We build robot palletising cells for canneries and filling plants. We need a magnetic gripper head, carried by the robot's wrist, that moves a whole layer of steel cans or steel-lidded jars at once.

1. Volume is 50 heads a year. Works cost should stay under €12,000 each, with tooling included.
2. Pallets measure 1200 x 1000 and 1420 x 1120 mm. The heaviest layer is 216 kg: 120 cans of 99 mm.
3. Cans are 73 to 153 mm across and weigh up to 4.7 kg. Jars have 82 mm lids and weigh up to 2.2 kg. Hold each with at least 1.5 times its weight, wherever it stands under the head. The robot accelerates at up to 0.3 g.
4. The layer must stay held if air or electricity fails.
5. Release a full or half layer within 1 second and leave everything behind, even empty cans of 50 g.
6. The head must also carry the 0.5 kg cardboard sheets that lie between layers.
7. Stack height is known only to within 30 mm, and tops may lean 2 degrees. Cans must not be crushed.
8. The robot flange is ISO 9409-1-160-11-M12, with a 12 mm dowel hole and a 100 mm recess, 8 mm deep. The wrist fills a 200 mm circle above it.
9. The robot carries 500 kg in all, so the head may weigh 280 kg.
10. Keep within 1650 x 1300 mm in plan, with the contact face at most 430 mm below the robot flange.
11. Supply is 24 V DC, 10 W at most, and air at 6 bar. The controller must know "held", "released" and "landed".
12. Halls run from -20 to 40 °C. The contact face is wiped daily with detergent.
13. Two people must be able to swap a head in 30 minutes.

We are a machinery builder with welding, machining, sheet-metal and assembly shops. Foundries, forges, moulders, extruders, coaters and component dealers are within reach.

---

**What the layer asks of the magnets**

The layer weighs 216 x 9.81 = 2.1 kN. The single piece is harder. A 2.2 kg jar weighs 21.6 N and hangs by an 82 mm lid, so it needs 32 N at the worst spot under the head.

Electromagnets are the obvious way to switch a layer on and off. They drop it when the current fails, and 10 W is far too little for this area. I use permanent magnets, which hold without supply, and let go by pulling them away behind a fixed floor that strips the cans off.

The poles are rows of neodymium blocks, mostly 50 x 15 x 4 mm, north and south in turn at 18.75 mm pitch. Sixty rows of 1400 mm cover 1400 x 1121 mm, which is the large pallet less 10 mm at each end. Stock blocks also serve the cost aim, because shaped magnets would need a tool spread over very few heads. They are bonded to a 4 mm steel plate that closes the flux, potted, and covered with 0.5 mm stainless.

The floor between magnets and cans is 2 mm stainless 304. Pull falls roughly as e^(-2π·gap/pitch), so a 4 mm floor would leave e^(-0.67), or half. I estimate 57 N on the 82 mm lid with the 2 mm floor. Half of that is 29 N, which is below the 32 N needed. The floor stays thin and gets support instead.

**Tearing a full layer off**

I estimate 13 kN to part the magnets from a full layer within the first 4 mm. The magnet plate, about 116 kg with its ribs, adds 1.1 kN. Beyond that the pull fades, and soon little more than the plate's weight is left. The force needed is high and short, then low and long.

Four vertical cylinders are the simple answer. At 6 bar they need 14,100 / 0.6 = 23,500 mm², which is four of 87 mm bore, so 100 mm in standard sizes. Each would also move on its own, and the plate would jam under a half layer.

I use two ISO 15552 cylinders of 63 mm bore and 180 mm stroke, lying flat between two cross shafts. Each pulls 1,680 N on 105 mm levers, so a shaft gets 2 x 1,680 x 0.105 = 353 N·m. Lift forks of 50 mm and links of 75 mm start close to their dead centre, where the plate rises only 11.7 mm per radian. That gives 706 / 0.0117 = 60 kN at the start before friction, about 26 kN at 4 mm and 7 kN at the top. The shafts turn 59 degrees and the plate rises 40 mm.

Two rods and a central rocker tie the shafts, so they turn equally and oppositely. With half a layer at one end, each rod carries about 1.5 kN.

Under a full layer each link sees (13 + 1.1) / 4 = 3.5 kN. A half layer at one end is worse, because its centre lies outside the links: the near shaft gets 6.5 x (350 + 284) / 568 + 0.6 = 7.8 kN, or 3.9 kN a link. The shafts are 30 mm square S355, in which the links and cylinders together cause about 88 MPa at a corner. The yield is 345 MPa, but fatigue at the levers' welds must be worked out before release. They run in spherical plain bearings, since welding on the levers bows a shaft. Each bearing block can be levelled through slots in the webs, with jack screws on 25 mm thick lugs.

Ribs of S355 cross at the four lift pads, so the links pull on ribs and not on thin plate. The two long inner ribs bridge over the cross ribs, which leaves both top edges whole at the pads.

As the plate rises, the cans push the floor up after it. Twenty-three flat stays and one tube hold it down from the deck, and the eight vacuum sleeves bear on it too. Each takes about 13,000 / 32 = 406 N. The stays only touch the floor, so it has no weld seam and wipes clean. One stud through the tube keeps the empty floor from sagging.

**Landing on a crooked stack**

A rigid mount would put the robot's height error straight into the cans. I hang the head on four 25 mm posts, 490 x 684 mm apart, with 40 mm of upward travel. While the head hangs, a cone at the top and a short land lower down centre each post. Once pushed up, the post leaves both and the head can tilt. Across the posts' diagonal, a 2 degree lean takes 841 x tan 2° = 29 mm of the travel.

The springs give 3.3 N/mm each. At full travel all four press with 4 x 3.3 x 53 = 700 N. With about 230 kg of head resting on the layer, that is 25 N on each of 120 cans.

Hanging at 1.3 g, each post carries (230 + 216) x 9.81 x 1.3 / 4 = 1.4 kN. In the 6 mm S355 bracket this gives about 147 MPa across the first bolt hole, against a yield of 355 MPa. A half layer at one end, 0.3 g sideways and fatigue at the hole are still to be added to that sum.

The robot frame above is a 40 mm aluminium plate with windows. An adapter with a spigot on each side centres it on the wrist, and a diamond pin sets the angle.

**Cardboard as well as steel**

Eight tubes with 20 mm bellows cups slide in sleeves through the magnet plate. Their lips hang 3 mm below the contact face and retract when cans press on them. At 0.75 bar a cup pulls at most 0.075 x 254 = 19 N. The four corner cups stand at x = ±623 mm, beyond the edge of a 1200 mm sheet. I therefore give each cup its own ejector, so an open cup doesn't rob the rest.

**Making fifty a year**

A cast housing would need patterns and machining. The cost aim settles it: deck, webs, cross walls and top plate are laser-cut from 5 mm aluminium 5052. Tabs and half laps place them for welding, so the jig stays simple. The tray is folded from one sheet, with seams only at its corners. Levers, links and ribs are laser-cut steel, with reamed or drilled eyes for the pins. Pins, posts and flanges are turned, and bearing blocks and lift brackets are milled. Cylinders, bearings, rod ends, valves and ejectors are catalogue parts.

Hoses run through a central channel and through holes in the webs and gussets. The cylinder lines are 8 mm and the vacuum lines 6 mm. Two magnetic switches on one cylinder report whether it is out or in. Two inductive switches on the frame watch a rim that rises with the posts and report "landed". All signals end in a terminal box on the front web.

The housing is welded and painted first. The shafts go in from above, the rocker and cylinders from below, and then the magnet plate comes up and is pinned. Then follow the tray, vacuum units, hoses and two hatches. The frame stays on the robot. Four bolts from above, two plugs, two lead clips, the air hoses and the supply cable free the head. That cable has no plug on the head, so its cores are undone in the terminal box.

**Check against the brief**

- Cost: not costed, which must be done before release. Stock magnets, laser-cut plates and catalogue parts serve it.
- Pallets and 216 kg: the 1470 x 1170 mm floor covers 1420 x 1120 mm, size met. The tear-off force is six times the layer's weight, by estimate; to be tested.
- Hold of 1.5: a jar right under a vacuum sleeve keeps about 71%, or 40 N, which is 1.9 times its weight. The 4.7 kg can gets about 130 N in the open against 1.5 x 46 = 69 N; below a sleeve, its pull and that of the 1.8 kg cans must be worked out. All are to be tested.
- 0.3 g sideways: a jar needs 6.5 N of friction. At a coefficient of 0.2 it has 7 N in the open but under 4 N below a sleeve, where it leans on its neighbours. At the layer's edge it can slide off, so this is missed: before release, stronger magnets must raise the pull below a sleeve from 40 N to 60 N, a tenth above the 6.5 / 0.2 + 21.6 = 54 N needed, as the friction is a guess. Tear-off then grows to about 13 x 60 / 40 = 19.5 kN, for which shafts, ribs, stays and floor have to be worked out again. To be tested.
- Supply failure: met. Without current the valve keeps the magnets down, and without air their weight and pull do.
- Release: 180 / 250 = 0.7 s at the planned cylinder speed; to be tested, as is the drop of 50 g cans.
- Sheets: strength is ample, as four cups pull up to 76 N against 0.5 x 9.81 x 1.3 = 6.4 N. Small sheets hang on four cups and their corners may droop; to be tested.
- Stack error: 30 mm alone is met by the 40 mm of travel. With a full lean as well it would take 59 mm, so the robot must stop on the "landed" signal. That, the tilt and the load on the cans touched first are to be tested.
- Robot flange: M12 on 160 mm, a 12 mm pin and a 5 mm spigot in the 8 mm recess, met. Wrist room: 456 mm inside the rim for 200 mm, met.
- Mass: I started from 230 kg for this frame size; the pieces add up to about 250 kg of 280, or 466 of 500 with the layer. Met as drawn; the changes due before release must fit in the 30 kg left.
- Plan: 1477 x 1177 mm over the screw heads, of 1650 x 1300, met. Height: 379 mm to the contact face, 382 mm to the cups, of 430, met.
- Power: two 2 W coils and four 0.3 W switches make 5.2 W, met. Air at 6 bar: 26 kN before friction against 14.1 kN, met as drawn; the stronger magnets need 20.6 kN, so friction must be worked out. "Landed": met. "Held" and "released" are not, as they mean only that one cylinder is out or in; nothing senses the cans. Sensors that see the layer itself must be added before release, within the 4.8 W left; the terminal box and its cable are full, and must grow with them.
- Temperature: to be tested; the air must be dry below freezing. Wiping: the stainless floor stands detergent, but water can enter the eight cup holes, so seals must be added under the sleeves' feet; to be tested.
- Swap in 30 minutes: to be tested.

Some weak spots stay open. At tear-off I expect the floor to bulge about 2 mm and the plate's corners to lag nearly 4 mm, and more with the stronger magnets, which the new sums for ribs and floor must cover. Lids near 50 mm would lose most of their hold under a sleeve, so I don't offer the head for them. There is no brake, so a raised plate must be propped for service. Its 116 kg could fall 40 mm onto a hand, so before release captive pins must be added that lock both shafts with the plate up, and bear the cylinders' full push too. They must be worked from outside the housing, because the air is still on when they go in. None of the changes due before release is in the model yet: it still has the weaker magnets, the parts sized for them and the small terminal box and cable, and it lacks the layer sensors, the sleeve seals and the locking pins. The position switches see one cylinder and not the plate itself.

design.py (build123d, millimetres) builds the pieces and their assembly, and ends with product, the parts list, where each made piece names the folder of its shop programs. Its other words: bodies: what moves as one, the first standing still; joins: how the copies of a body hold; joints: a tree, each at 0 in the pose drawn; stops: copies that meet at the end of a range; loops: pins that close a linkage; springs: their two ends; cables: drawn only; order: each copy with the way it comes from, and how far; show: about six seconds of the product at work; stands: false if it is held, hung or bolted down; mounted: what a wall, door or bench holds; part_of: the larger machine; yearly: how many are made in a year; spec: the ratings, loads, sizes and flows of such a product; drives: what moves each axis; tools: tool points with their payload. Part 1 of 4:

FILE: design.py
"""Magnetic palletising gripper, 1470 x 1170, with spring suspension and eight vacuum units."""
from math import asin, atan2, ceil, cos, degrees, hypot, radians, sin, sqrt, tan

from build123d import *


# Heights count from the contact face, which hangs FACE above the floor: the tallest of the goods just touches it.
FACE = 252
SIDES = (-1, 1)
CLEAR = {3: 3.4, 4: 4.5, 5: 5.5, 6: 6.6, 8: 9, 10: 11, 12: 13.5, 16: 17}
PITCH = {3: 0.5, 4: 0.7, 5: 0.8, 6: 1, 8: 1.25, 10: 1.5, 12: 1.75, 16: 2}
G18, G38 = (9.73, 0.907), (16.66, 1.337)  # ISO 228 pipe threads: diameter, pitch
LEAD_IN = 0.5
CUT_PLAY = 0.2  # tabs, half laps and square holes
BOTTOM = (Align.CENTER, Align.CENTER, Align.MIN)


def quad(x, y):
    return [(i * x, j * y) for i in SIDES for j in SIDES]


def polar(r, angle):
    return r * cos(radians(angle)), r * sin(radians(angle))


def bolt_circle(d, count, start=0):
    return [polar(d / 2, start + k * 360 / count) for k in range(count)]


# ---------------------------------------------------------------- tray and deck
LENGTH, WIDTH = 1470, 1170
TRAY_DEPTH, TRAY_T, TRAY_R, TRAY_SEAM = 90, 2, 2, 0.2
TRAY_SCREW_Z = 80
TRAY_SCREWS_X = [(k - 2.5) * 261 for k in range(6)]
TRAY_SCREWS_Y = [-510, -268, -84, 0, 84, 268, 510]
CUP_HOLE = 24  # 2 mm round the cup
PLATE_T = 5
DECK_Z = TRAY_DEPTH + PLATE_T
BAR_W, BAR_H, LONG_BAR, SHORT_BAR = 10, 20, 1460, 1140  # tapped rim under the deck, welded along its inner side; the seam stops 15 mm short of guide blocks and pad screws
BAR_PLAY, BAR_LEAD_IN = 0.5, 3  # a side, in the tray; the bars are tacked on shims, with their own tray as the gauge
BAR_X, BAR_Y = [size / 2 - TRAY_T - BAR_PLAY - BAR_W / 2 for size in (LENGTH, WIDTH)]
GAUGE_HOLE, GAUGE_HOLES = 8, quad(213, 564) + quad(507, 564)  # a depth gauge reaches the magnet plate's rim through them, to level it
PAD_L, PAD_W, PAD_HOLES = 76, 136, quad(21, 48)  # seats for the optional pallet grippers
PAD_X = (LENGTH - PAD_L) / 2

# ---------------------------------------------------------------- drive housing
WALL_X, WEB_Y = 372, 305  # inner faces
CENTRE_UNIT_Y = 225
WEB_OUT = WEB_Y + PLATE_T
WALL_H = 123
TOP_Z = DECK_Z + WALL_H + PLATE_T
TOP_L, TOP_W, TOP_NOTCH_W, TOP_NOTCH_Y = 792, 676, 64, 312
TOE_IN = 3
WEB_TOE, WEB_NECK_X, WEB_NECK_H, WEB_NECK_R = 18, 394, 93, 18
WEB_EYE_X, WEB_EYE_D = 417, 40
WALL_TOE, WALL_EYE_Y, WALL_EYE_D, EYE_H = 14, 361, 42, 26
TAB_L, WEB_TAB_X, WALL_TAB_Y = 40, 560, 470
CHANNEL_W, CHANNEL_H, CHANNEL_T, CHANNEL_R = 96, 44, 4, 5
CHANNEL_L = 2 * WEB_Y
CHANNEL_Z = TOP_Z - PLATE_T - CHANNEL_H
CHANNEL_FLOOR = CHANNEL_Z + CHANNEL_T
CHANNEL_OPENING, CHANNEL_SLEEVE_HOLE = 330, 38
BULKHEAD_WINDOW = 41  # over the bulkheads' nuts and collets, for spanner and fingers
WINDOW_X = 66
HATCH_L, HATCH_W, HATCH_T, HATCH_X = 346, 632, 2, 221
HATCH_HOLES = quad(164, 270) + [(164, s * 244) for s in SIDES]  # in pairs beside the channel
RISER, RISER_D = (37, 290), 11
AIR_Z, BULKHEAD_X, BULKHEAD_L, BULKHEAD_PLAY = 197, 25, 17, 0.5
BULKHEAD_SIZES = {6: (14, 17), 8: (16, 19)}  # by hose: fine thread, flats
BULKHEAD_HOSES = [(-BULKHEAD_X, 8), (0, 6), (BULKHEAD_X, 8)]
ELBOW_HOLE = BULKHEAD_SIZES[8][0] + BULKHEAD_PLAY
ELBOW_Y, CHANNEL_GROMMET_Y = 85, -30
GROMMET_HOLE, LEAD_HOLE, LEAD_GLAND = 20, 8, (20, 1.5)

# ---------------------------------------------------------------- magnet plate
MAGNET_L, MAGNET_W = LENGTH - 28, WIDTH - 28
CLAD_T, BLOCK_T, BACK_T = 0.5, 4, 4
BLOCK_Z = TRAY_T + CLAD_T
BACK_Z = BLOCK_Z + BLOCK_T
BACK_TOP = BACK_Z + BACK_T
BLOCK_L, BLOCK_W, BLOCK_GAP, RESIN_WALL = 50, 15, 0.25, 1
# The poles pull 57 N on a flat 82 mm lid, and 130 N on a 153 mm can whose end lies 4.5 below its seam; a full layer tears off at 13 kN
POLE_PITCH, POLE_ROWS, ROW_L = CENTRE_UNIT_Y / 12, 60, 1400  # every sleeve falls between two rows
CLOSER_L = 10  # short blocks close a row up to the ways; blocks that lie end to end count as one piece
SLEEVE_WAY, STAY_WAY = 34, 20
# Ribs cross at the four lift pads: thickness, place, length
RIB_H, RIB_TIP_H, RIB_TAPER = 35, 12, 250
RIB_PLAY = 0.6  # in a slot, for the rolled plate's thickness
CROSS_RIB_T, CROSS_RIB_X, CROSS_RIB = 10, 319, 1060
LONG_RIB_T, LONG_RIB_Y, LONG_RIB = 10, 255, 1400
OUTER_RIB_T, OUTER_RIB_Y = 6, 500
BRIDGE_H, BRIDGE_TOP, BRIDGE_BASE, BRIDGE_R = 60, 36, 92, 20  # where a long rib steps over a cross rib
GUIDE_W, GUIDE_T, GUIDE_H, GUIDE_PITCH, GUIDE_TAP, GUIDE_Y, GUIDE_PLAY = 45, 18, 86, 26, 17, 136, 0.8
GUIDE_IN = TRAY_T + BAR_PLAY + BAR_W + GUIDE_T / 2
NOTCH_W, NOTCH_T = GUIDE_W + 4 * GUIDE_PLAY, GUIDE_T + 2 * GUIDE_PLAY
GUIDES = [(0, s * (WIDTH / 2 - GUIDE_IN), 0) for s in SIDES] + [(x, y, 90) for x, y in quad(LENGTH / 2 - GUIDE_IN, GUIDE_Y)]

# ---------------------------------------------------------------- stays of the tray floor
# They hang from the deck and only bear on the floor, which they hold down as the magnets leave the layer. Each stands in one row of poles.
STAY_L, STAY_W, STAY_T = TRAY_DEPTH - TRAY_T, 12, 10
STAY_HEAD_W, STAY_HEAD_H, STAY_FLARE_H = 50, 8, 26  # the head stays above the lifted backing plate
STAY_ROWS = [(190, 17), (400, 8), (400, 21), (570, 11), (130, 23)]  # x, and the row from the middle
HANGER, *INNER_STAYS = [(s * x, -s * POLE_PITCH / 2) for x in (95, 260) for s in SIDES]
STAYS = INNER_STAYS + [place for x, row in STAY_ROWS for place in quad(x, (row + 0.5) * POLE_PITCH)]
HANGER_D, HANGER_WALL, HANGER_HOLE, HANGER_L, HANGER_THREAD = 16, 3, 8, 105, 20  # a stud on the floor passes up through a tubular stay, and keeps the empty floor from sagging
TONGUE_TIP, TONGUE_W, TONGUE_Y = 70, 38, 4  # the deck reaches into the housing, over the inner stays
CARRIER_Y, CARRIER_H, CARRIER_KNEE, CARRIER_HEAD = -7, 40, 130, (90, 117)  # the rib on a tongue; its head lies on the channel

# ---------------------------------------------------------------- lift linkage
SHAFT_X, SHAFT_Z, SHAFT_SQUARE, SHAFT_L = 314, 170, 30, 506
JOURNAL_D, JOURNAL_L, RUN_PLAY = 17, 18, 0.05
SWIVEL_D, SWIVEL_W, SWIVEL_BALL_D, SWIVEL_BALL_W = 30, 10, 25, 14  # ISO 12240-1 series E
SWIVEL_SEAT_D = SWIVEL_D - 0.03  # N7, as for a light-alloy housing
STROKE, DRIVE_ARM, DRIVE_T, CYLINDER_Y = 180, 105, 15, 140
SWING = degrees(asin(STROKE / 2 / DRIVE_ARM))
HUB_R, DRIVE_EYE_R, FORK_EYE_R = 33, 15, 13
FORK_T, FORK_GAP = 10, 17
FORK_W = FORK_GAP + 2 * FORK_T
LIFT_ARM, LIFT_ANGLE, LIFT_Y = 50, 22, 212  # angles count inward from straight down
LINK_L, LINK_T, LINK_R, FOOT_IN = 75, 15, 14, 30
PIN_D, CLEVIS_PIN_D, PIN_TIP, BUSH_WALL = 12, 16, 2.5, 1
CLEVIS_W, CLEVIS_GAP, REAR_CLEVIS_W, REAR_CLEVIS_GAP = 32, 16, 51, 21  # ISO 8140 on the rod, ISO 15552 AB6 behind
SPACER = (17, 28, 2.5)  # ISO 7092
GUIDE_ARM, GUIDE_ANGLE, GUIDE_FORK_Y = 70, -10, 55
GUIDE_EYE_D = PIN_D + CUT_PLAY  # drilled before welding, with room for the jig's error
ROCKER_ARM, ROCKER_T, ROCKER_HUB_R, ROCKER_EYE_R, ROCKER_ANGLE, ROCKER_BALL_Z = 60, 15, 26, 16, 33, 113
BALL_D, BALL_W, ROD_END_L, GUIDE_ROD_L = 22, 16, 50, 230
WASHERS = {8: (8.4, 16, 1.6), 10: (10.5, 20, 2), 12: (13, 24, 2.5), 16: (17, 30, 3)}  # ISO 7089
WIDE_WASHERS = {6: (6.4, 18, 1.6), 8: (8.4, 24, 2), 10: (10.5, 30, 2.5), 12: (13, 37, 3)}  # ISO 7093
CLIPS = {10: (20, 1.2), 12: (23, 1.3)}  # DIN 6799 by groove: outside, thickness
END_PLAY = 0.8
ROCKER_Z = ROCKER_BALL_Z + BALL_W / 2 + 2 * WASHERS[12][2]
PIVOT_D, PIVOT_STUD_L, PIVOT_TAP, PIVOT_JOURNAL_D, ROCKER_BORE = 36, 40, 20, 20, 23
PIVOT_PLATE_L, PIVOT_PLATE_W, PIVOT_PLATE_T = 100, 80, 10
PIVOT_Z = CHANNEL_Z - PIVOT_PLATE_T
PIVOT_H = PIVOT_Z - ROCKER_Z - ROCKER_T - END_PLAY
DISC_Z = ROCKER_Z - WIDE_WASHERS[12][2]


def eye(arm, angle):
    """A lever's eye from its shaft: inward, up."""
    return polar(arm, angle - 90)


def foot_height(swing):
    """The height of a link's lower pin."""
    inward, up = eye(LIFT_ARM, LIFT_ANGLE + swing)
    return SHAFT_Z + up - sqrt(LINK_L ** 2 - (inward - FOOT_IN) ** 2)


LIFT = foot_height(SWING) - foot_height(0)
FOOT_L, FOOT_W, FOOT_T, FOOT_HOLES, FOOT_EAR_W, FOOT_R, FOOT_ROOT = 44, 64, 7, quad(15, 25), 26, 12, 11
FOOT_X = SHAFT_X - FOOT_IN
LIFT_PAD_T, LIFT_PAD_IN = 12, 36
LIFT_PAD_W, LIFT_PAD_L = 2 * (CROSS_RIB_X - FOOT_X) - CROSS_RIB_T, LIFT_PAD_IN + LONG_RIB_Y - LONG_RIB_T / 2 - LIFT_Y
FOOT_Z = BACK_TOP + LIFT_PAD_T
FOOT_PIN_H = foot_height(0) - FOOT_Z
FOOT_H = round(FOOT_PIN_H + FOOT_EAR_W / 2)
FEET = quad(FOOT_X, LIFT_Y)
BEARING_W, BEARING_H, BEARING_T, BEARING_EAR_W, BEARING_EAR_H, BEARING_FILLET = 36, 56, 50, 80, 16, 7
BEARING_SEAT, BEARING_RELIEF, BEARING_DEPTH, BEARING_BOLT, BEARING_TAP, LEVEL_SLOT = 11, 25, 20, 15, 20, 15  # the shaft floats 1 mm each way
JACK_X, JACK_IN, JACK_GAP, JACK_L = 32, 39, 8, 35  # the jack screws stand under the swivel bearing, and take the block to both ends of its slots
LUG_L, LUG_W, LUG_T, LUG_BEVEL = 96, 50, 25, 15  # a stiff shelf in the corner of web and cross wall
LUG_Z = SHAFT_Z - BEARING_H / 2 - JACK_GAP - LUG_T
BUFFER_D, BUFFER_H, BUFFER_STUD, BUFFER_Z = 30, 20, 20, 69.5
DAMPER_W, DAMPER_T, DAMPER_R, DAMPER_H, DAMPER_FOOT, DAMPER_IN = 50, 5, 6, 94, 41, 26
BUFFER_BLOCK, BUFFER_BLOCK_Y, BUFFER_BLOCK_HOLES = 65, 458, quad(23, 23)
BUFFER_BLOCK_T = TRAY_DEPTH - BUFFER_Z
# ISO 15552 cylinder, 63 bore, from its rear pin
BORE, ROD_D, BARREL, TIE_PITCH, CAP_L, REAR_CLEVIS_L = 63, 20, 75, 56.5, 34, 32
BARREL_L, ROD_OUT, ROD_THREAD_L, ROD_CLEVIS_L = 121 + STROKE, 37, 32, 64
PORTS_X = (REAR_CLEVIS_L + CAP_L / 2, REAR_CLEVIS_L + BARREL_L - CAP_L / 2)
ROD_SHOULDER = REAR_CLEVIS_L + BARREL_L + ROD_OUT + STROKE
CYLINDER_Z = SHAFT_Z - DRIVE_ARM
SWITCH_L, SWITCH_W, SWITCH_GROOVE_Y = 26, 5, 14
SWITCHES = [(REAR_CLEVIS_L + CAP_L + 26, -SWITCH_GROOVE_Y), (REAR_CLEVIS_L + CAP_L + 26 + STROKE, SWITCH_GROOVE_Y)]

# ---------------------------------------------------------------- suspension
POST_X, POST_Y = 245, 342
POSTS = quad(POST_X, POST_Y)
BRACKET_W, BRACKET_T, BRACKET_R, BRACKET_H, BRACKET_OUT, BRACKET_Z = 56, 6, 8, 71, 51, 207
BRACKET_BOLTS = [(0, 184), (-15, 150), (15, 150)]
POST_Z = BRACKET_Z + WIDE_WASHERS[12][2]
# Hanging, each post is located twice: by its land in the lower liner, and by its cap in the upper liner's cone.
# Pushed up, it leaves both, and the head can tilt 3 degrees on an uneven layer.
POST_D, TRAVEL = 25, 40  # travel
POST_NECK_D, POST_TAP, POST_FLATS, POST_FLAT_L, POST_FLAT_Z = 17, 22, 14, 12, 124
LAND_D, LAND_PLAY, LAND_L, LAND_BELOW, LAND_ABOVE, SHOULDER_D = 28, 0.2, 2, 6, 2, 27
CAP_D, CAP_T = 30, 2.5
CONE_D, CONE_ANGLE, CONE_L, NECK_WAY = 29, 30, 7, 24
FRAME_Z, FRAME_T, FRAME_R = 317, 40, 35
FRAME_TOP = FRAME_Z + FRAME_T
FRAME_L, FRAME_W = 2 * (POST_X + FRAME_R), 2 * (POST_Y + FRAME_R)
FRAME_RAIL, FRAME_DIAGONAL, FRAME_BRACE, FRAME_SPOKE, FRAME_HUB_D, FRAME_FILLET = 15, 34, 16, 24, 220, 9
BUSH_FLANGE_D, BUSH_FLANGE_T, BUSH_BOSS_D, BUSH_H, BUSH_PCD = 68, 5, 51, 15, 60
BUSH_SPIGOT_D, BUSH_SPIGOT_L, BUSH_TAP = 40, 5, 13
UPPER_BORE, UPPER_LINER_L, LINER_PRESS = 34, 12, 0.07
LOWER_BORE, LOWER_LINER_L, LIP_D, LIP_T = 32, 15, 29, 3
POST_TOP = FRAME_TOP + BUSH_H
POST_L, POST_SHOULDER = POST_TOP - POST_Z, FRAME_TOP - BUSH_SPIGOT_L - TRAVEL - POST_Z
SPRING_D, SPRING_WIRE, SPRING_COILS, SPRING_FREE = 36, 3, 6, 105  # free length
SPRING_L = FRAME_Z - BUSH_H - POST_Z
RIM_Z = POST_TOP + CAP_T
RIM_T, RIM_R, RIM_X, RIM_Y, RIM_L = 3, 3, 228, 317, 716
SIDE_RAIL_H, SIDE_RAIL_W, END_RAIL_H, END_RAIL_W = 37, 35, 35, RIM_L / 2 - RIM_Y
# Robot flange: ISO 9409-1-160-11-M12, with a 12 H7 dowel; the tool's spigot enters its 100 H7 recess
FLANGE_PCD, PILOT_D, PILOT_L, RECESS_L = 160, 100, 5, 8
DOWEL_D, DOWEL_L, DOWEL_SEAT, DOWEL_BORE, DOWEL_VENT = 12, 50, 16, 15.3, 6
DOWEL_PRESS, DIAMOND_W, DIAMOND_ANGLE = 0.02, 10, 30
SPIGOT_D = PILOT_D - RUN_PLAY
FLANGE_HOLES = bolt_circle(FLANGE_PCD, 12, 90)[1:]
DOWEL = polar(FLANGE_PCD / 2, 90)
FLANGE_BOLTS = bolt_circle(FLANGE_PCD, 6)
ADAPTER_D, ADAPTER_T = 225, 22
ADAPTER_BORE = 80
WRIST_D, WRIST_H, WRIST_FLANGE_D, WRIST_FLANGE_T = 126, 110, 200, 20  # the robot's own wrist
WRIST_WALL, WRIST_BEND, WRIST_BEND_R, WRIST_TURN = 6, 35, 90, 15
SENSOR_X, SENSOR_Y, SENSOR_H, SENSOR_L, SENSOR_GAP = 195, -244, 36, 55, 5
PLUG_D, PLUG_L, PLUG_THREAD = 15, 38, 8  # IEC 61076-2-101, M12, A-coded
SENSOR_BRACKET_W, SENSOR_BRACKET_H, SENSOR_FOOT, SENSOR_SCREWS, SENSOR_HOLE = 30, 52, 38, (17, 29), 12.5

# ---------------------------------------------------------------- vacuum units
# x, y, height of the seat, and the way that the ejector's inlet points
UNITS = [(x, y, DECK_Z, 0 if x < 0 else 180) for x, y in quad(623, 452)]
UNITS += [(s * 465, 0, DECK_Z, -90) for s in SIDES] + [(0, s * CENTRE_UNIT_Y, TOP_Z, 0) for s in SIDES]
UNIT_XY = [unit[:2] for unit in UNITS]
WAYS = {SLEEVE_WAY: UNIT_XY, STAY_WAY: [HANGER, *STAYS]}  # through the magnet plate
SLEEVE_D, SLEEVE_PITCH, SLEEVE_ABOVE = 35, 1.5, 37
SLEEVE_Z, SLEEVE_BORE, CUP_ROOM, TUBE_BUSH_L, TUBE_TRAVEL = TRAY_T, 16, 23, 15, 15
SLEEVE_FOOT_D, SLEEVE_FOOT_L, SLEEVE_TOP_THREAD, KEY_HOLE_D, KEY_HOLE_L, KEY_PCD = 30, 54, 50, 3, 5, 24
UNIT_FLANGE_D, UNIT_FLANGE_T, GASKET_T, GASKET_SQUEEZED = 75, 7, 3, 2.6
UNIT_HUB_D, UNIT_HUB_L, UNIT_HOLE, UNIT_SCREWS, UNIT_SINK = 44, 7, 45, bolt_circle(62, 3, 90), 9
TAB_WASHER_T, LOCK_NUT_T = 1.25, 8
KEYWAY_W, KEYWAY_L, KEYWAY_DEPTH = 6, 34, 3  # for the inner tab of a DIN 5406 MB7 washer
SET_COLLAR_D, SET_COLLAR_H = 27, 18
TUBE_D, TUBE_ABOVE, TUBE_FLATS, TUBE_FLAT_L, EJECTOR_ABOVE = 15, 87, 13, 10, 94
TUBE_Z, TUBE_BORE, TUBE_STUB_D, TUBE_STUB_L, TUBE_TAP = 24, 6, 10, 15, 11
EJECTOR_TAIL, EJECTOR_NOSE, EJECTOR_STEP, EJECTOR_W, EJECTOR_H, SILENCER_H, EJECTOR_PORT_H = 37, 23, 4, 24, 15, 8, 8
SILENCER_SCREWS = [(-20, 0), (4, 0)]
# push-in fittings by hose: body, height of an elbow's leg, its reach
FITTINGS = {6: (11, 14, 21), 8: (14, 18, 25)}

# ---------------------------------------------------------------- valves and terminal box
BOX_X, BOX_Z, BOX_L, BOX_H, BOX_BASE, BOX_LID, BOX_WALL = 100, 140, 98, 64, 24, 10, 2.5
BOX_LID_SCREWS, GLAND_OUT = quad(43, 26), 13
BOX_MOUNTS, BOX_ENTRY = [(-32, -12), (32, -12)], (0, -14)
LEAD_CLIP, LEAD_CLIP_H, LEAD_CLIP_Z = 19, 7, 4
STRIP_Y, STRIP_L, STRIP_W, STRIP_H, STRIP_BOSS, TERMINAL_PITCH, STRIP_SCREW_X = 17, 72, 22, 12, 6, 7, 32
VACUUM_VALVE_X, VACUUM_VALVE_Z, VACUUM_VALVE = -140, 140, (116, 40, 24)
VACUUM_VALVE_SCREWS, VACUUM_VALVE_LEAD = [(-49, -13), (50, 13)], (30, -8)
VACUUM_PORTS = [(-38, 215), (-18, 70), (2, -45)]  # along the valve, and the way that each elbow points
MAGNET_VALVE_AT, MAGNET_VALVE, MAGNET_VALVE_SCREWS = (352, -455), (28, 72, 24), [(7, -29), (7, 29)]
MAGNET_PORT_Y, MAGNET_PORT_L, VALVE_GROMMET = 10, 14, (350, 190)
DATA_PLATE_X, DATA_PLATE_Z, DATA_PLATE = -7, 125, (104, 56, 0.5)

# ---------------------------------------------------------------- holes that are tapped after cutting
DECK_TAPS = {4: [(x + u, y + v) for x, y, seat, _ in UNITS if seat == DECK_Z for u, v in UNIT_SCREWS]
                + [(MAGNET_VALVE_AT[0] + u, MAGNET_VALVE_AT[1] + v) for u, v in MAGNET_VALVE_SCREWS],
             5: [(s * PAD_X + u, v) for s in SIDES for u, v in PAD_HOLES]}
HATCH_SCREWS = [(s * (HATCH_X - u), v) for s in SIDES for u, v in HATCH_HOLES]
TOP_TAPS = {4: [(x + u, y + v) for x, y, seat, _ in UNITS if seat == TOP_Z for u, v in UNIT_SCREWS] + HATCH_SCREWS}
WEB_TAPS = {4: [(BOX_X + u, BOX_Z - DECK_Z + v) for u, v in BOX_MOUNTS]
               + [(VACUUM_VALVE_X + u, VACUUM_VALVE_Z - DECK_Z + v) for u, v in VACUUM_VALVE_SCREWS]}
FOOT_SCREWS = [(x + u, y + v) for x, y in FEET for u, v in FOOT_HOLES]
LEAD_ENTRY = (BOX_X + BOX_ENTRY[0], BOX_Z + BOX_ENTRY[1] - DECK_Z)
GUIDE_SCREWS = [(x + u, y + v) for x, y, turn in GUIDES for u, v in bolt_circle(GUIDE_PITCH, 2, turn)]
BUFFER_BLOCK_SCREWS = [(u, s * BUFFER_BLOCK_Y + v) for s in SIDES for u, v in BUFFER_BLOCK_HOLES]
BUSH_SCREWS = [(x + u, y + v) for x, y in POSTS for u, v in bolt_circle(BUSH_PCD, 3, 0 if x > 0 else 180)]
SENSOR_TAPS = [(s * (SENSOR_X - u), s * SENSOR_Y) for s in (1, -1) for u in SENSOR_SCREWS]


# ================================================================ sketches
def section(*chains):
    """Half section of a round piece: its outside, then its inside, each as (diameter, z) upward."""
    outer, inner = chains if len(chains) == 2 else (chains[0], [(0, chains[0][0][1]), (0, chains[0][-1][1])])
    with BuildSketch(Plane.XZ) as sketch:
        Polygon(*[(d / 2, z) for d, z in outer + inner[::-1]], align=None)
    return sketch.sketch


def rod(d, z0, z1, c=LEAD_IN):
    """An outside diameter with both edges broken."""
    return [(d - 2 * c, z0), (d, z0 + c), (d, z1 - c), (d - 2 * c, z1)]


def bore(d, z0, z1, c=LEAD_IN):
    """A bore with a lead-in at each end."""
    return [(d + 2 * c, z0), (d, z0 + c), (d, z1 - c), (d + 2 * c, z1)]


def angle_section(foot, height, t, r):
    """A bent angle in the YZ plane: the heel at the origin, the foot along +Y, the upright along +Z."""
    with BuildSketch(Plane.YZ) as sketch:
        Polygon((0, 0), (foot, 0), (foot, t), (t, t), (t, height), (0, height), align=None)
        fillet(sketch.vertices().sort_by_distance((0, 0, 0))[0], r + t)
        fillet(sketch.vertices().sort_by_distance((t, t, 0))[0], r)
    return sketch.sketch


def u_section(plane, width, height, t, r):
    with BuildSketch(plane) as sketch:
        Rectangle(width, height, align=(Align.CENTER, Align.MIN))
        fillet(sketch.vertices().group_by(Axis.Y)[0], r + t)
        with Locations((0, t)):
            Rectangle(width - 2 * t, height, align=(Align.CENTER, Align.MIN), mode=Mode.SUBTRACT)
        fillet([v for v in sketch.vertices() if abs(v.Y - t) < 1e-6], r)
    return sketch.sketch


def arm_section(r0, r1, length, *angles):
    """A hub of radius r0, joined by tangents to an eye of radius r1 at each angle."""
    lean = 90 - degrees(asin((r0 - r1) / length))
    with BuildSketch() as sketch:
        Circle(r0)
        for angle in angles:
            tip = Vector(polar(length, angle))
            Polygon(polar(r0, angle - lean), tip + polar(r1, angle - lean), tip + polar(r1, angle + lean), polar(r0, angle + lean), align=None)
            with Locations(tip):
                Circle(r1)
    return sketch.sketch


def hexagon(flats, z=0):
    with BuildSketch(Plane.XY.offset(z)) as sketch:
        RegularPolygon(flats / 2, 6, major_radius=False)
    return sketch.sketch


def discs(d, places, plane=Plane.XY):
    with BuildSketch(plane) as sketch:
        with Locations(*places):
            Circle(d / 2)
    return sketch.sketch


def eye_bores(d, t, places):
    """Reamed holes through a plate, with a lead-in at each end."""
    with BuildPart() as bores:
        revolve(section(bore(d, 0, t)), Axis.Z)
    return [Pos(*place) * bores.part for place in places]


def magnet_outline():
    """Shared by backing plate, resin and cladding: ways for sleeves and stays, notches for the guide blocks."""
    with BuildSketch() as sketch:
        RectangleRounded(MAGNET_L, MAGNET_W, 8)
        for d, places in WAYS.items():
            with Locations(*places):
                Circle(d / 2, mode=Mode.SUBTRACT)
        with Locations(*[Location((x, y), turn) for x, y, turn in GUIDES]):
            Rectangle(NOTCH_W, NOTCH_T, mode=Mode.SUBTRACT)
    return sketch.sketch


def pole_stretches():
    """The stretches of the rows between ways and notches, as (from, to, y). Rows are north and south in turn."""
    gaps = [(x, y, d, d) for d, places in WAYS.items() for x, y in places] + [(x, y, NOTCH_W, NOTCH_T) for x, y, turn in GUIDES if not turn]
    stretches = []
    for y in [(j - (POLE_ROWS - 1) / 2) * POLE_PITCH for j in range(POLE_ROWS)]:
        stops = [u + s * (length / 2 + RESIN_WALL + BLOCK_GAP) for u, v, length, width in gaps if abs(y - v) < (width + BLOCK_W) / 2 + RESIN_WALL for s in SIDES]
        ends = sorted([-ROW_L / 2, *stops, ROW_L / 2])
        stretches += [(start, end, y) for start, end in zip(ends[::2], ends[1::2])]
    return stretches


def magnet_places():
    """Centres of the runs of blocks, by their length. What is left over of a stretch lies at the plate's rim, or half at each end."""
    runs = {}
    for start, end, y in pole_stretches():
        length = int((end - start) // CLOSER_L * CLOSER_L)
        inward = (start == -ROW_L / 2) - (end == ROW_L / 2)
        runs.setdefault(length, []).append(((start + end + inward * (end - start - length)) / 2, y))
    return dict(sorted(runs.items()))


MAGNET_RUNS = magnet_places()


# ================================================================ tray and housing
def make_tray():
    """Contact plate: folded from one sheet, corners closed and welded. The floor has no seam, and stays flat."""
    corner = TRAY_R + TRAY_T  # a relief where two bends meet
    with BuildPart() as tray:
        extrude(u_section(Plane.YZ, WIDTH, TRAY_DEPTH, TRAY_T, TRAY_R), LENGTH / 2 - corner, both=True)
        extrude(u_section(Plane.XZ, LENGTH, TRAY_DEPTH, TRAY_T, TRAY_R), WIDTH / 2 - corner, both=True)
        with BuildSketch(Plane.XY.offset(corner)):
            with GridLocations(0, WIDTH - TRAY_T, 1, 2):
                Rectangle(LENGTH, TRAY_T)
            with GridLocations(LENGTH - TRAY_T, 0, 2, 1):
                Rectangle(TRAY_T, WIDTH - 2 * (TRAY_T + TRAY_SEAM))
        extrude(amount=TRAY_DEPTH - corner)
        extrude(discs(CUP_HOLE, UNIT_XY), TRAY_T, mode=Mode.SUBTRACT)
        extrude(discs(CLEAR[6], [(x, TRAY_SCREW_Z) for x in TRAY_SCREWS_X], Plane.XZ), WIDTH, both=True, mode=Mode.SUBTRACT)
        extrude(discs(CLEAR[6], [(y, TRAY_SCREW_Z) for y in TRAY_SCREWS_Y], Plane.YZ), LENGTH, both=True, mode=Mode.SUBTRACT)
    return tray.part


def make_stay():
    """Lying flat; y is the height above the tray floor. Its head is welded under the deck, and its foot bears on the floor."""
    shoulder = STAY_L - STAY_HEAD_H
    half = [(STAY_W / 2, 0), (STAY_W / 2, shoulder - STAY_FLARE_H), (STAY_HEAD_W / 2, shoulder), (STAY_HEAD_W / 2, STAY_L)]
    with BuildPart() as stay:
        with BuildSketch():
            Polygon(*half, *[(-x, y) for x, y in half[::-1]], align=None)
        extrude(amount=STAY_T)
    return stay.part


def make_hanger_tube():
    """Clamped between floor and deck by the hanger's nut."""
    return make_ring(HANGER_D - 2 * HANGER_WALL, HANGER_D, STAY_L)


def make_stay_carrier():
    """Stands on a tongue of the deck, and ties it to cross wall and channel; y is the height above the deck."""
    low, high = CARRIER_HEAD
    with BuildPart() as carrier:
        with BuildSketch():
            Polygon((TONGUE_TIP, 0), (WALL_X, 0), (WALL_X, CARRIER_H), (CARRIER_KNEE, CARRIER_H), (TONGUE_TIP, high),
                    (CHANNEL_W / 2, high), (CHANNEL_W / 2, low), (TONGUE_TIP, CARRIER_H), align=None)
        extrude(amount=PLATE_T)
    return carrier.part


def make_deck():
    with BuildPart() as deck:
        with BuildSketch():
            RectangleRounded(LENGTH, WIDTH, 2)
            Rectangle(2 * WALL_X, 2 * WEB_Y, mode=Mode.SUBTRACT)
            with Locations(*[(s * (WALL_X + TONGUE_TIP) / 2, -s * TONGUE_Y) for s in SIDES]):
                Rectangle(WALL_X - TONGUE_TIP, TONGUE_W)
            with Locations(*quad(WEB_TAB_X, WEB_Y + PLATE_T / 2)):
                Rectangle(TAB_L + CUT_PLAY, PLATE_T + CUT_PLAY, mode=Mode.SUBTRACT)
            with Locations(*quad(WALL_X + PLATE_T / 2, WALL_TAB_Y)):
                Rectangle(PLATE_T + CUT_PLAY, TAB_L + CUT_PLAY, mode=Mode.SUBTRACT)
        extrude(amount=PLATE_T)
        with Locations(*[(x, y) for x, y, seat, _ in UNITS if seat == DECK_Z]):
            Hole(UNIT_HOLE / 2)
        with Locations(*GUIDE_SCREWS, *BUFFER_BLOCK_SCREWS):
            Hole(CLEAR[6] / 2)
        with Locations(*GAUGE_HOLES):
            Hole(GAUGE_HOLE / 2)
        with Locations(HANGER):
            Hole(HANGER_HOLE / 2)
        for thread, places in DECK_TAPS.items():
            with Locations(*places):
                Hole(thread / 2)
    return deck.part


def make_web(front):
    """A main web, lying flat; y is the height above the deck."""
    toe = LENGTH / 2 - TOE_IN
    half = [(toe, 0), (toe, WEB_TOE), (WEB_NECK_X, WEB_NECK_H), (WEB_NECK_X, WALL_H)]
    with BuildPart() as web:
        with BuildSketch() as outline:
            Polygon(*half, *[(-x, y) for x, y in half[::-1]], align=None)
            fillet([v for v in outline.vertices() if abs(v.Y - WEB_NECK_H) < 1e-6], WEB_NECK_R)
            with GridLocations(2 * WEB_TAB_X, 0, 2, 1):
                Rectangle(TAB_L, PLATE_T, align=(Align.CENTER, Align.MAX))
            with Locations(*[(s * (WALL_X + PLATE_T / 2), WALL_H) for s in SIDES]):
                Rectangle(PLATE_T + CUT_PLAY, WALL_H + CUT_PLAY, mode=Mode.SUBTRACT)
            with Locations(*[(x, SHAFT_Z - DECK_Z + y) for x, y in quad(SHAFT_X, BEARING_BOLT)]):
                SlotOverall(LEVEL_SLOT, CLEAR[8], rotation=90, mode=Mode.SUBTRACT)
        extrude(amount=PLATE_T)
        with Locations(*[(s * WEB_EYE_X, EYE_H) for s in SIDES]):
            Hole(WEB_EYE_D / 2)
        with Locations(*[(s * POST_X + x, z - DECK_Z) for s in SIDES for x, z in BRACKET_BOLTS]):
            Hole(CLEAR[8] / 2)
        if front:
            for x, hose in BULKHEAD_HOSES:
                with Locations((x, AIR_Z - DECK_Z)):
                    Hole((BULKHEAD_SIZES[hose][0] + BULKHEAD_PLAY) / 2)
            with Locations(LEAD_ENTRY):
                Hole(LEAD_GLAND[0] / 2)
            with Locations((VALVE_GROMMET[0], VALVE_GROMMET[1] - DECK_Z)):
                Hole(GROMMET_HOLE / 2)
            with Locations((VACUUM_VALVE_X + VACUUM_VALVE_LEAD[0], VACUUM_VALVE_Z + VACUUM_VALVE_LEAD[1] - DECK_Z)):
                Hole(LEAD_HOLE / 2)
            with Locations(*WEB_TAPS[4]):
                Hole(4 / 2)
    return web.part


def make_front_web():
    return make_web(front=True)


def make_rear_web():
    return make_web(front=False)


def make_cross_wall():
    """An end wall of the housing, which runs on as a pierced gusset each way."""
    toe = WIDTH / 2 - TOE_IN
    half = [(toe, 0), (toe, WALL_TOE), (TOP_W / 2, WALL_H)]
    with BuildPart() as wall:
        with BuildSketch():
            Polygon(*half, *[(-x, y) for x, y in half[::-1]], align=None)
            with GridLocations(2 * WALL_TAB_Y, 0, 2, 1):
                Rectangle(TAB_L, PLATE_T, align=(Align.CENTER, Align.MAX))
            with GridLocations(2 * WEB_Y + PLATE_T, 0, 2, 1):
                Rectangle(PLATE_T + CUT_PLAY, WALL_H + CUT_PLAY, mode=Mode.SUBTRACT)
        extrude(amount=PLATE_T)
        with Locations(*[(s * WALL_EYE_Y, EYE_H) for s in SIDES]):
            Hole(WALL_EYE_D / 2)
    return wall.part


def make_top_plate():
    """Flange of the housing, with two service windows and the seats of the centre vacuum units."""
    with BuildPart() as top:
        with BuildSketch():
            RectangleRounded(TOP_L, TOP_W, 3)
            with Locations(*quad(POST_X, TOP_W / 2)):
                RectangleRounded(TOP_NOTCH_W, TOP_W - 2 * TOP_NOTCH_Y, 5, mode=Mode.SUBTRACT)
            with GridLocations(WALL_X + WINDOW_X, 0, 2, 1):
                RectangleRounded(WALL_X - WINDOW_X, 2 * WEB_Y, 5, mode=Mode.SUBTRACT)
            RectangleRounded(CHANNEL_W - 2 * CHANNEL_T, CHANNEL_OPENING, 5, mode=Mode.SUBTRACT)
            with Locations((0, BULKHEAD_WINDOW / 2 - WEB_Y)):
                RectangleRounded(CHANNEL_W - 2 * CHANNEL_T, BULKHEAD_WINDOW, 5, mode=Mode.SUBTRACT)
        extrude(amount=PLATE_T)
        with Locations(*[(x, y) for x, y, seat, _ in UNITS if seat == TOP_Z]):
            Hole(UNIT_HOLE / 2)
        with Locations(RISER):
            Hole(RISER_D / 2)
        with Locations(*TOP_TAPS[4]):
            Hole(4 / 2)
    return top.part


def make_channel():
    """Hose channel between the webs; its floor carries the rocker."""
    with BuildPart() as channel:
        extrude(u_section(Plane.XZ, CHANNEL_W, CHANNEL_H, CHANNEL_T, CHANNEL_R), CHANNEL_L / 2, both=True)
        with Locations(*[(x, y) for x, y, seat, _ in UNITS if seat == TOP_Z]):
            Hole(CHANNEL_SLEEVE_HOLE / 2)
        Hole(CLEAR[16] / 2)
        extrude(discs(ELBOW_HOLE, [(s * ELBOW_Y, AIR_Z - CHANNEL_Z) for s in SIDES], Plane.YZ), CHANNEL_W, both=True, mode=Mode.SUBTRACT)
        extrude(discs(GROMMET_HOLE, [(CHANNEL_GROMMET_Y, AIR_Z - CHANNEL_Z)], Plane.YZ), CHANNEL_W, mode=Mode.SUBTRACT)
    return channel.part


BAR_SECTION = [(BAR_LEAD_IN - BAR_W / 2, -BAR_H / 2), (BAR_W / 2, -BAR_H / 2), (BAR_W / 2, BAR_H / 2), (-BAR_W / 2, BAR_H / 2), (-BAR_W / 2, BAR_LEAD_IN - BAR_H / 2)]


def make_rim_bar(length, screws):
    """The bevel leads the tray on."""
    with BuildPart() as bar:
        with BuildSketch(Plane.YZ):
            Polygon(*BAR_SECTION, align=None)
        extrude(amount=length / 2, both=True)
        extrude(discs(6, [(x, 0) for x in screws], Plane.XZ), BAR_W, both=True, mode=Mode.SUBTRACT)
    return bar.part


def make_long_rim_bar():
    return make_rim_bar(LONG_BAR, TRAY_SCREWS_X)


def make_short_rim_bar():
    return make_rim_bar(SHORT_BAR, TRAY_SCREWS_Y)


def make_flat_bar(length, width, height):
    with BuildPart() as bar:
        Box(length, width, height, align=BOTTOM)
    return bar.part


LUG_SECTION = [(LUG_BEVEL - LUG_W / 2, 0), (LUG_W / 2, 0), (LUG_W / 2, LUG_T), (-LUG_W / 2, LUG_T), (-LUG_W / 2, LUG_BEVEL)]


def make_level_lug():
    """The bevel clears the long rib's bridge when the magnet is up."""
    with BuildPart() as lug:
        with BuildSketch(Plane.YZ):
            Polygon(*LUG_SECTION, align=None)
        extrude(amount=LUG_L / 2, both=True)
    return lug.part


def make_cover(length, width, t, holes, d):
    with BuildPart() as cover:
        with BuildSketch():
            RectangleRounded(length, width, 3)
        extrude(amount=t)
        with Locations(*holes):
            Hole(d / 2)
    return cover.part


def make_hatch():
    return make_cover(HATCH_L, HATCH_W, HATCH_T, HATCH_HOLES, CLEAR[5])


def make_mounting_pad():
    return make_cover(PAD_L, PAD_W, PLATE_T, PAD_HOLES, CLEAR[5])


def make_guide_block():
    """Hangs under the deck, in a notch of the magnet plate."""
    with BuildPart() as block:
        Box(GUIDE_W, GUIDE_T, GUIDE_H, align=(Align.CENTER, Align.CENTER, Align.MAX))
        with GridLocations(GUIDE_PITCH, 0, 2, 1):
            Hole(6 / 2, GUIDE_TAP)
            Hole((6 - PITCH[6]) / 2, GUIDE_TAP + 3 * PITCH[6])
    return block.part


def make_buffer_block():
    with BuildPart() as block:
        Box(BUFFER_BLOCK, BUFFER_BLOCK, BUFFER_BLOCK_T, align=BOTTOM)
        with Locations(*BUFFER_BLOCK_HOLES):
            Hole(6 / 2)
        Hole(8 / 2)
    return block.part


def make_angle(width, foot, height, t, r, foot_holes=(), upright_holes=()):
    """A bent angle along X. Holes are (diameter, x, distance from the heel)."""
    with BuildPart() as angle:
        extrude(angle_section(foot, height, t, r), width / 2, both=True)
        for d, x, y in foot_holes:
            extrude(discs(d, [(x, y)]), t, mode=Mode.SUBTRACT)
        for d, x, z in upright_holes:
            extrude(discs(d, [(x, z)], Plane.XZ), -t, mode=Mode.SUBTRACT)
    return angle.part


DAMPER_BRACKET = (DAMPER_W, DAMPER_FOOT, DAMPER_H, DAMPER_T, DAMPER_R, [(CLEAR[8], 0, DAMPER_IN)], [(CLEAR[8], x, z - BUFFER_Z) for x, z in BRACKET_BOLTS[1:]])
POST_BRACKET = (BRACKET_W, BRACKET_OUT, BRACKET_H, BRACKET_T, BRACKET_R, [(CLEAR[10], 0, POST_Y - WEB_OUT)], [(CLEAR[8], x, BRACKET_Z - z) for x, z in BRACKET_BOLTS])
SIDE_RAIL = (RIM_L, SIDE_RAIL_W, SIDE_RAIL_H, RIM_T, RIM_R, [(CLEAR[10], s * POST_Y, POST_X - RIM_X) for s in SIDES], [])
END_RAIL = (2 * RIM_X, END_RAIL_W, END_RAIL_H, RIM_T, RIM_R, [], [])
SENSOR_BRACKET = (SENSOR_BRACKET_W, SENSOR_FOOT, SENSOR_BRACKET_H, RIM_T, RIM_R, [(CLEAR[5], 0, y) for y in SENSOR_SCREWS], [(SENSOR_HOLE, 0, SENSOR_H)])


def make_damper_bracket():
    return make_angle(*DAMPER_BRACKET)


def make_post_bracket():
    return make_angle(*POST_BRACKET)


def make_side_rail():
    return make_angle(*SIDE_RAIL)


def make_end_rail():
    return make_angle(*END_RAIL)


def make_sensor_bracket():
    return make_angle(*SENSOR_BRACKET)


# ================================================================ magnet plate
def make_backing_plate():
    """Soft steel that closes the flux behind the poles."""
    with BuildPart() as plate:
        extrude(magnet_outline(), BACK_T)
    return plate.part


def make_lift_pad():
    """Welded into the corner of a long rib and a cross rib, to which it passes a link's pull."""
    with BuildPart() as pad:
        with Locations((0, LIFT_PAD_L / 2 - LIFT_PAD_IN)):
            Box(LIFT_PAD_W, LIFT_PAD_L, LIFT_PAD_T, align=BOTTOM)
        with Locations(*FOOT_HOLES):
            Hole(6 / 2)
    return pad.part


def make_lengthwise_rib(t, slot_h, bridged):
    """Lying flat; y is the height above the backing plate. Its slots drop over the cross ribs."""
    tip = LONG_RIB / 2
    bridge = [(CROSS_RIB_X + s * width / 2, y) for s, width, y in ((1, BRIDGE_BASE, RIB_H), (1, BRIDGE_TOP, BRIDGE_H), (-1, BRIDGE_TOP, BRIDGE_H), (-1, BRIDGE_BASE, RIB_H))]
    half = [(tip, 0), (tip, RIB_TIP_H), (tip - RIB_TAPER, RIB_H), *bridge * bridged]
    with BuildPart() as rib:
        with BuildSketch() as outline:
            Polygon(*half, *[(-x, y) for x, y in half[::-1]], align=None)
            fillet([v for v in outline.vertices() if v.Y > RIB_TIP_H + 1], BRIDGE_R)
            with GridLocations(2 * CROSS_RIB_X, 0, 2, 1):
                Rectangle(CROSS_RIB_T + RIB_PLAY, 2 * slot_h, mode=Mode.SUBTRACT)
        extrude(amount=t)
    return rib.part


def make_long_rib():
    """It bridges the cross ribs, so that neither top edge is cut or welded."""
    return make_lengthwise_rib(LONG_RIB_T, RIB_H + RIB_PLAY, bridged=True)


def make_outer_rib():
    """It sits in the cross ribs' half laps, and is welded there; the plate is clamped up to the ribs for welding."""
    return make_lengthwise_rib(OUTER_RIB_T, RIB_H / 2, bridged=False)


def make_cross_rib():
    """Lying flat; half laps near its ends take the outer ribs."""
    with BuildPart() as rib:
        with BuildSketch():
            Rectangle(CROSS_RIB, RIB_H, align=(Align.CENTER, Align.MIN))
            with Locations(*[(s * OUTER_RIB_Y, RIB_H) for s in SIDES]):
                Rectangle(OUTER_RIB_T + RIB_PLAY, RIB_H, mode=Mode.SUBTRACT)
        extrude(amount=CROSS_RIB_T)
    return rib.part


def make_cladding():
    with BuildPart() as cladding:
        extrude(magnet_outline(), CLAD_T)
    return cladding.part


def make_resin():
    """Polyurethane poured round the blocks."""
    with BuildPart() as resin:
        extrude(magnet_outline(), BLOCK_T)
        with BuildSketch():
            for length, places in MAGNET_RUNS.items():
                with Locations(*places):
                    Rectangle(length + 2 * BLOCK_GAP, BLOCK_W)
        extrude(amount=BLOCK_T, mode=Mode.SUBTRACT)
    return resin.part


def make_lift_bracket():
    with BuildPart() as bracket:
        Box(FOOT_EAR_W, FORK_W, FOOT_H, align=BOTTOM)
        fillet(bracket.edges().filter_by(Axis.Y).group_by(Axis.Z)[-1], FOOT_R)
        Box(FOOT_L, FOOT_W, FOOT_T, align=BOTTOM)
        with Locations((0, 0, FOOT_ROOT)):
            Box(FOOT_L, FORK_GAP, FOOT_H, align=BOTTOM, mode=Mode.SUBTRACT)
        with Locations(*[Pos(0, 0, FOOT_PIN_H) * Rot(s * 90, 0, 0) * Pos(0, 0, FORK_W / 2) for s in SIDES]):
            CounterSinkHole(PIN_D / 2, PIN_D / 2 + LEAD_IN, counter_sink_angle=90)
        with Locations(*FOOT_HOLES):
            Hole(CLEAR[6] / 2)
    return bracket.part


# ================================================================ linkage
JOURNAL = [(JOURNAL_D - RUN_PLAY, SHAFT_L / 2), (JOURNAL_D - RUN_PLAY, SHAFT_L / 2 + JOURNAL_L - 1), (JOURNAL_D - RUN_PLAY - 2, SHAFT_L / 2 + JOURNAL_L)]


def make_main_shaft():
    with BuildPart() as shaft:
        Box(SHAFT_SQUARE, SHAFT_SQUARE, SHAFT_L)
        revolve(section(JOURNAL), Axis.Z)
        revolve(section([(d, -z) for d, z in JOURNAL[::-1]]), Axis.Z)
    return shaft.part


def make_lever(arm, angle, t, eye_r, hole):
    """The square hole sets the lever's angle on the shaft."""
    with BuildPart() as lever:
        extrude(arm_section(HUB_R, eye_r, arm, angle - 90), t)
        Box(SHAFT_SQUARE + CUT_PLAY, SHAFT_SQUARE + CUT_PLAY, t, align=BOTTOM, mode=Mode.SUBTRACT)
        add(eye_bores(hole, t, [eye(arm, angle)]), mode=Mode.SUBTRACT)
    return lever.part


def make_lift_lever():
    return make_lever(LIFT_ARM, LIFT_ANGLE, FORK_T, FORK_EYE_R, PIN_D)


def make_drive_lever():
    return make_lever(DRIVE_ARM, 0, DRIVE_T, DRIVE_EYE_R, CLEVIS_PIN_D + 2 * BUSH_WALL)


def make_guide_lever():
    return make_lever(GUIDE_ARM, GUIDE_ANGLE, FORK_T, FORK_EYE_R, GUIDE_EYE_D)


def make_lift_link():
    with BuildPart() as link:
        with BuildSketch():
            SlotCenterToCenter(LINK_L, 2 * LINK_R)
        extrude(amount=LINK_T)
        add(eye_bores(PIN_D + 2 * BUSH_WALL, LINK_T, [(s * LINK_L / 2, 0) for s in SIDES]), mode=Mode.SUBTRACT)
    return link.part


def make_rocker():
    """Ties the two guide rods, so that the shafts turn equally and oppositely."""
    with BuildPart() as rocker:
        extrude(arm_section(ROCKER_HUB_R, ROCKER_EYE_R, ROCKER_ARM, 0, 180), ROCKER_T)
        add(eye_bores(ROCKER_BORE, ROCKER_T, [(0, 0)]), mode=Mode.SUBTRACT)
        with GridLocations(2 * ROCKER_ARM, 0, 2, 1):
            Hole(12 / 2)
    return rocker.part


def pin_outline(d, grip, groove):
    """A running pin that hangs under its head, with a DIN 6799 groove beyond its grip; upward from the tip."""
    head, d, near = d + 6, d - RUN_PLAY, -grip - END_PLAY
    far = near - CLIPS[groove][1] - 0.05
    return [(d - 2 * LEAD_IN, far - PIN_TIP), (d, far - PIN_TIP + LEAD_IN), (d, far), (groove, far), (groove, near), (d, near), (d, 0),
            (head, 0), (head, 3 - LEAD_IN), (head - 2 * LEAD_IN, 3)]


LINK_PIN = pin_outline(PIN_D, FORK_W, 10)
CLEVIS_PIN, REAR_PIN = [pin_outline(CLEVIS_PIN_D, grip, 12) for grip in (CLEVIS_W, REAR_CLEVIS_W)]
PIVOT_JOURNAL = ROCKER_T + END_PLAY
ROCKER_PIVOT = rod(PIVOT_JOURNAL_D - RUN_PLAY, -PIVOT_JOURNAL, 0)[:2] + [(PIVOT_JOURNAL_D - RUN_PLAY, 0)] + rod(PIVOT_D, 0, PIVOT_H) + [
    (16, PIVOT_H), (16, PIVOT_H + PIVOT_STUD_L - 1.5), (13, PIVOT_H + PIVOT_STUD_L)]


def make_turned(*outlines):
    with BuildPart() as piece:
        revolve(section(*outlines), Axis.Z)
    return piece.part


def make_link_pin():
    return make_turned(LINK_PIN)


def make_clevis_pin():
    return make_turned(CLEVIS_PIN)


def make_rear_pin():
    return make_turned(REAR_PIN)


def make_rocker_pivot():
    with BuildPart() as pivot:
        revolve(section(ROCKER_PIVOT), Axis.Z)
        with Locations(Pos(0, 0, -PIVOT_JOURNAL) * Rot(180, 0, 0)):
            Hole(12 / 2, PIVOT_TAP)
            Hole(10.3 / 2, PIVOT_TAP + 3 * PITCH[12])
    return pivot.part

def make_pivot_plate():
    """Doubles the channel's floor over the pivot."""
    with BuildPart() as plate:
        Box(PIVOT_PLATE_W, PIVOT_PLATE_L, PIVOT_PLATE_T, align=BOTTOM)
        Hole(CLEAR[16] / 2)
    return plate.part


def bearing_section():
    with BuildSketch() as sketch:
        Rectangle(BEARING_W, BEARING_H)
        with Locations((0, (BEARING_EAR_H - BEARING_H) / 2)):
            Rectangle(BEARING_EAR_W, BEARING_EAR_H)
        fillet([v for v in sketch.vertices() if abs(v.X) < BEARING_W / 2 + 1], BEARING_FILLET)
    return sketch.sketch


def make_bearing_block():
    """Lies on the web at z = 0; the jack screws stand in its ears."""
    with BuildPart() as block:
        extrude(bearing_section(), BEARING_T)
        seat = [(BEARING_RELIEF, -BEARING_DEPTH), (BEARING_RELIEF, -BEARING_SEAT), (SWIVEL_SEAT_D, -BEARING_SEAT), (SWIVEL_SEAT_D, -LEAD_IN), (SWIVEL_SEAT_D + 2 * LEAD_IN, 0)]
        revolve(section([(d, BEARING_T + z) for d, z in seat]), Axis.Z, mode=Mode.SUBTRACT)
        bolts = [(0, s * BEARING_BOLT) for s in SIDES]
        extrude(discs(8, bolts), BEARING_TAP, mode=Mode.SUBTRACT)
        extrude(discs(8 - PITCH[8], bolts), BEARING_TAP + 3 * PITCH[8], mode=Mode.SUBTRACT)
        extrude(discs(8, [(s * JACK_X, JACK_IN) for s in SIDES], Plane.XZ), BEARING_H, mode=Mode.SUBTRACT)
    return block.part


# ================================================================ suspension
LAND_Z = POST_SHOULDER - LAND_ABOVE - LAND_L
POST = rod(POST_D, 0, LAND_Z)[:2] + [(POST_D, LAND_Z - LAND_BELOW), (LAND_D - LAND_PLAY, LAND_Z), (LAND_D - LAND_PLAY, LAND_Z + LAND_L), (SHOULDER_D, POST_SHOULDER),
                                     (POST_NECK_D - RUN_PLAY, POST_SHOULDER)] + rod(POST_NECK_D - RUN_PLAY, POST_SHOULDER, POST_L)[2:]


def make_post():
    """The land is short, so that it rocks in its liner. The shoulder meets the upper bush at full travel."""
    with BuildPart() as post:
        revolve(section(POST), Axis.Z)
        with Locations(Pos(0, 0, POST_L), Rot(180, 0, 0)):
            Hole(10 / 2, POST_TAP)
            Hole((10 - PITCH[10]) / 2, POST_TAP + 3 * PITCH[10])
        with Locations(*[(0, s * (POST_FLATS + POST_D) / 2, POST_FLAT_Z) for s in SIDES]):
            Box(POST_D, POST_D, POST_FLAT_L, mode=Mode.SUBTRACT)
    return post.part


FLARE = 2 * tan(radians(CONE_ANGLE))  # of the cone's diameter, for each mm of height
POST_CAP = ([(CONE_D - CONE_L * FLARE, -CONE_L), (CAP_D, (CAP_D - CONE_D) / FLARE), *rod(CAP_D, 0, CAP_T)[2:]],
            [(POST_NECK_D + 2 * LEAD_IN, -CONE_L), (POST_NECK_D, LEAD_IN - CONE_L), (POST_NECK_D, 0), (WASHERS[10][0], 0), (WASHERS[10][0], CAP_T)])
UPPER_LINER = (rod(UPPER_BORE + LINER_PRESS, -UPPER_LINER_L, 0),
               bore(NECK_WAY, -UPPER_LINER_L, 0)[:2] + [(NECK_WAY, (NECK_WAY - CONE_D) / FLARE), (CONE_D, 0)])


def make_post_cap():
    """The head hangs on its cone, which centres the post."""
    return make_turned(*POST_CAP)


def make_upper_liner():
    """Bronze seat of the cap's cone."""
    return make_turned(*UPPER_LINER)


def make_spring():
    return make_ring(SPRING_D - 2 * SPRING_WIRE, SPRING_D, SPRING_L)


BUSH_OUTSIDE = rod(BUSH_SPIGOT_D - RUN_PLAY, -BUSH_SPIGOT_L, 0)[:2] + [
    (BUSH_SPIGOT_D - RUN_PLAY, 0), *rod(BUSH_FLANGE_D, 0, BUSH_FLANGE_T), (BUSH_BOSS_D, BUSH_FLANGE_T), (BUSH_BOSS_D, BUSH_H - 1.5), (BUSH_BOSS_D - 3, BUSH_H)]
# Each liner is pressed against a shoulder
UPPER_STEP, LOWER_STEP = BUSH_H - UPPER_LINER_L, BUSH_H - LIP_T
UPPER_INSIDE = [(NECK_WAY, -BUSH_SPIGOT_L), (NECK_WAY, UPPER_STEP), (UPPER_BORE, UPPER_STEP), *bore(UPPER_BORE, 0, BUSH_H)[2:]]
LOWER_INSIDE = [*bore(LOWER_BORE, -BUSH_SPIGOT_L, 0)[:2], (LOWER_BORE, LOWER_STEP), (LIP_D, LOWER_STEP), *bore(LIP_D, 0, BUSH_H)[2:]]


def make_guide_bush(inside):
    with BuildPart() as bush:
        revolve(section(BUSH_OUTSIDE, inside), Axis.Z)
        with Locations(*bolt_circle(BUSH_PCD, 3)):
            Hole(CLEAR[5] / 2)
    return bush.part


def make_upper_bush():
    return make_guide_bush(UPPER_INSIDE)


def make_lower_bush():
    return make_guide_bush(LOWER_INSIDE)


def frame_windows():
    """What is left between rails, hub, diagonals, braces and spokes."""
    inner_x, inner_y = FRAME_L / 2 - FRAME_RAIL, FRAME_W / 2 - FRAME_RAIL
    with BuildSketch() as windows:
        Rectangle(2 * inner_x, 2 * inner_y)
        Circle(FRAME_HUB_D / 2, mode=Mode.SUBTRACT)
        with Locations(*POSTS):
            Circle(FRAME_R + 3, mode=Mode.SUBTRACT)
        for s in SIDES:
            Rectangle(2 * hypot(POST_X, POST_Y), FRAME_DIAGONAL, rotation=s * degrees(atan2(POST_Y, POST_X)), mode=Mode.SUBTRACT)
        for x, y in quad(inner_x / 2, inner_y / 2):
            with Locations((x, y)):
                Rectangle(2 * hypot(x, y) + FRAME_RAIL, FRAME_BRACE, rotation=degrees(atan2(y, -x)), mode=Mode.SUBTRACT)
        Rectangle(FRAME_L, FRAME_SPOKE, mode=Mode.SUBTRACT)
        fillet(windows.vertices(), FRAME_FILLET)
    return windows.sketch


def make_robot_frame():
    with BuildPart() as frame:
        with BuildSketch():
            RectangleRounded(FRAME_L, FRAME_W, FRAME_R)
        extrude(amount=FRAME_T)
        extrude(frame_windows(), FRAME_T, mode=Mode.SUBTRACT)
        Hole(PILOT_D / 2)
        with Locations(*POSTS):
            Hole(BUSH_SPIGOT_D / 2)
        with Locations(*FLANGE_HOLES):
            Hole(CLEAR[12] / 2)
        with Locations((*DOWEL, FRAME_T)):  # the dowel stands on the drill's cone, and is knocked out from below
            Hole(DOWEL_D / 2, DOWEL_BORE)
        with Locations((*DOWEL, FRAME_T - DOWEL_BORE)):
            CounterSinkHole(DOWEL_VENT / 2, DOWEL_D / 2, FRAME_T, counter_sink_angle=118)
        with Locations(*[Pos(x, y, FRAME_T) for x, y in BUSH_SCREWS + SENSOR_TAPS], *[Pos(x, y) * Rot(180, 0, 0) for x, y in BUSH_SCREWS]):
            Hole(5 / 2, BUSH_TAP)
            Hole((5 - PITCH[5]) / 2, BUSH_TAP + 3 * PITCH[5])
    return frame.part


ADAPTER_TOP = ADAPTER_T + PILOT_L
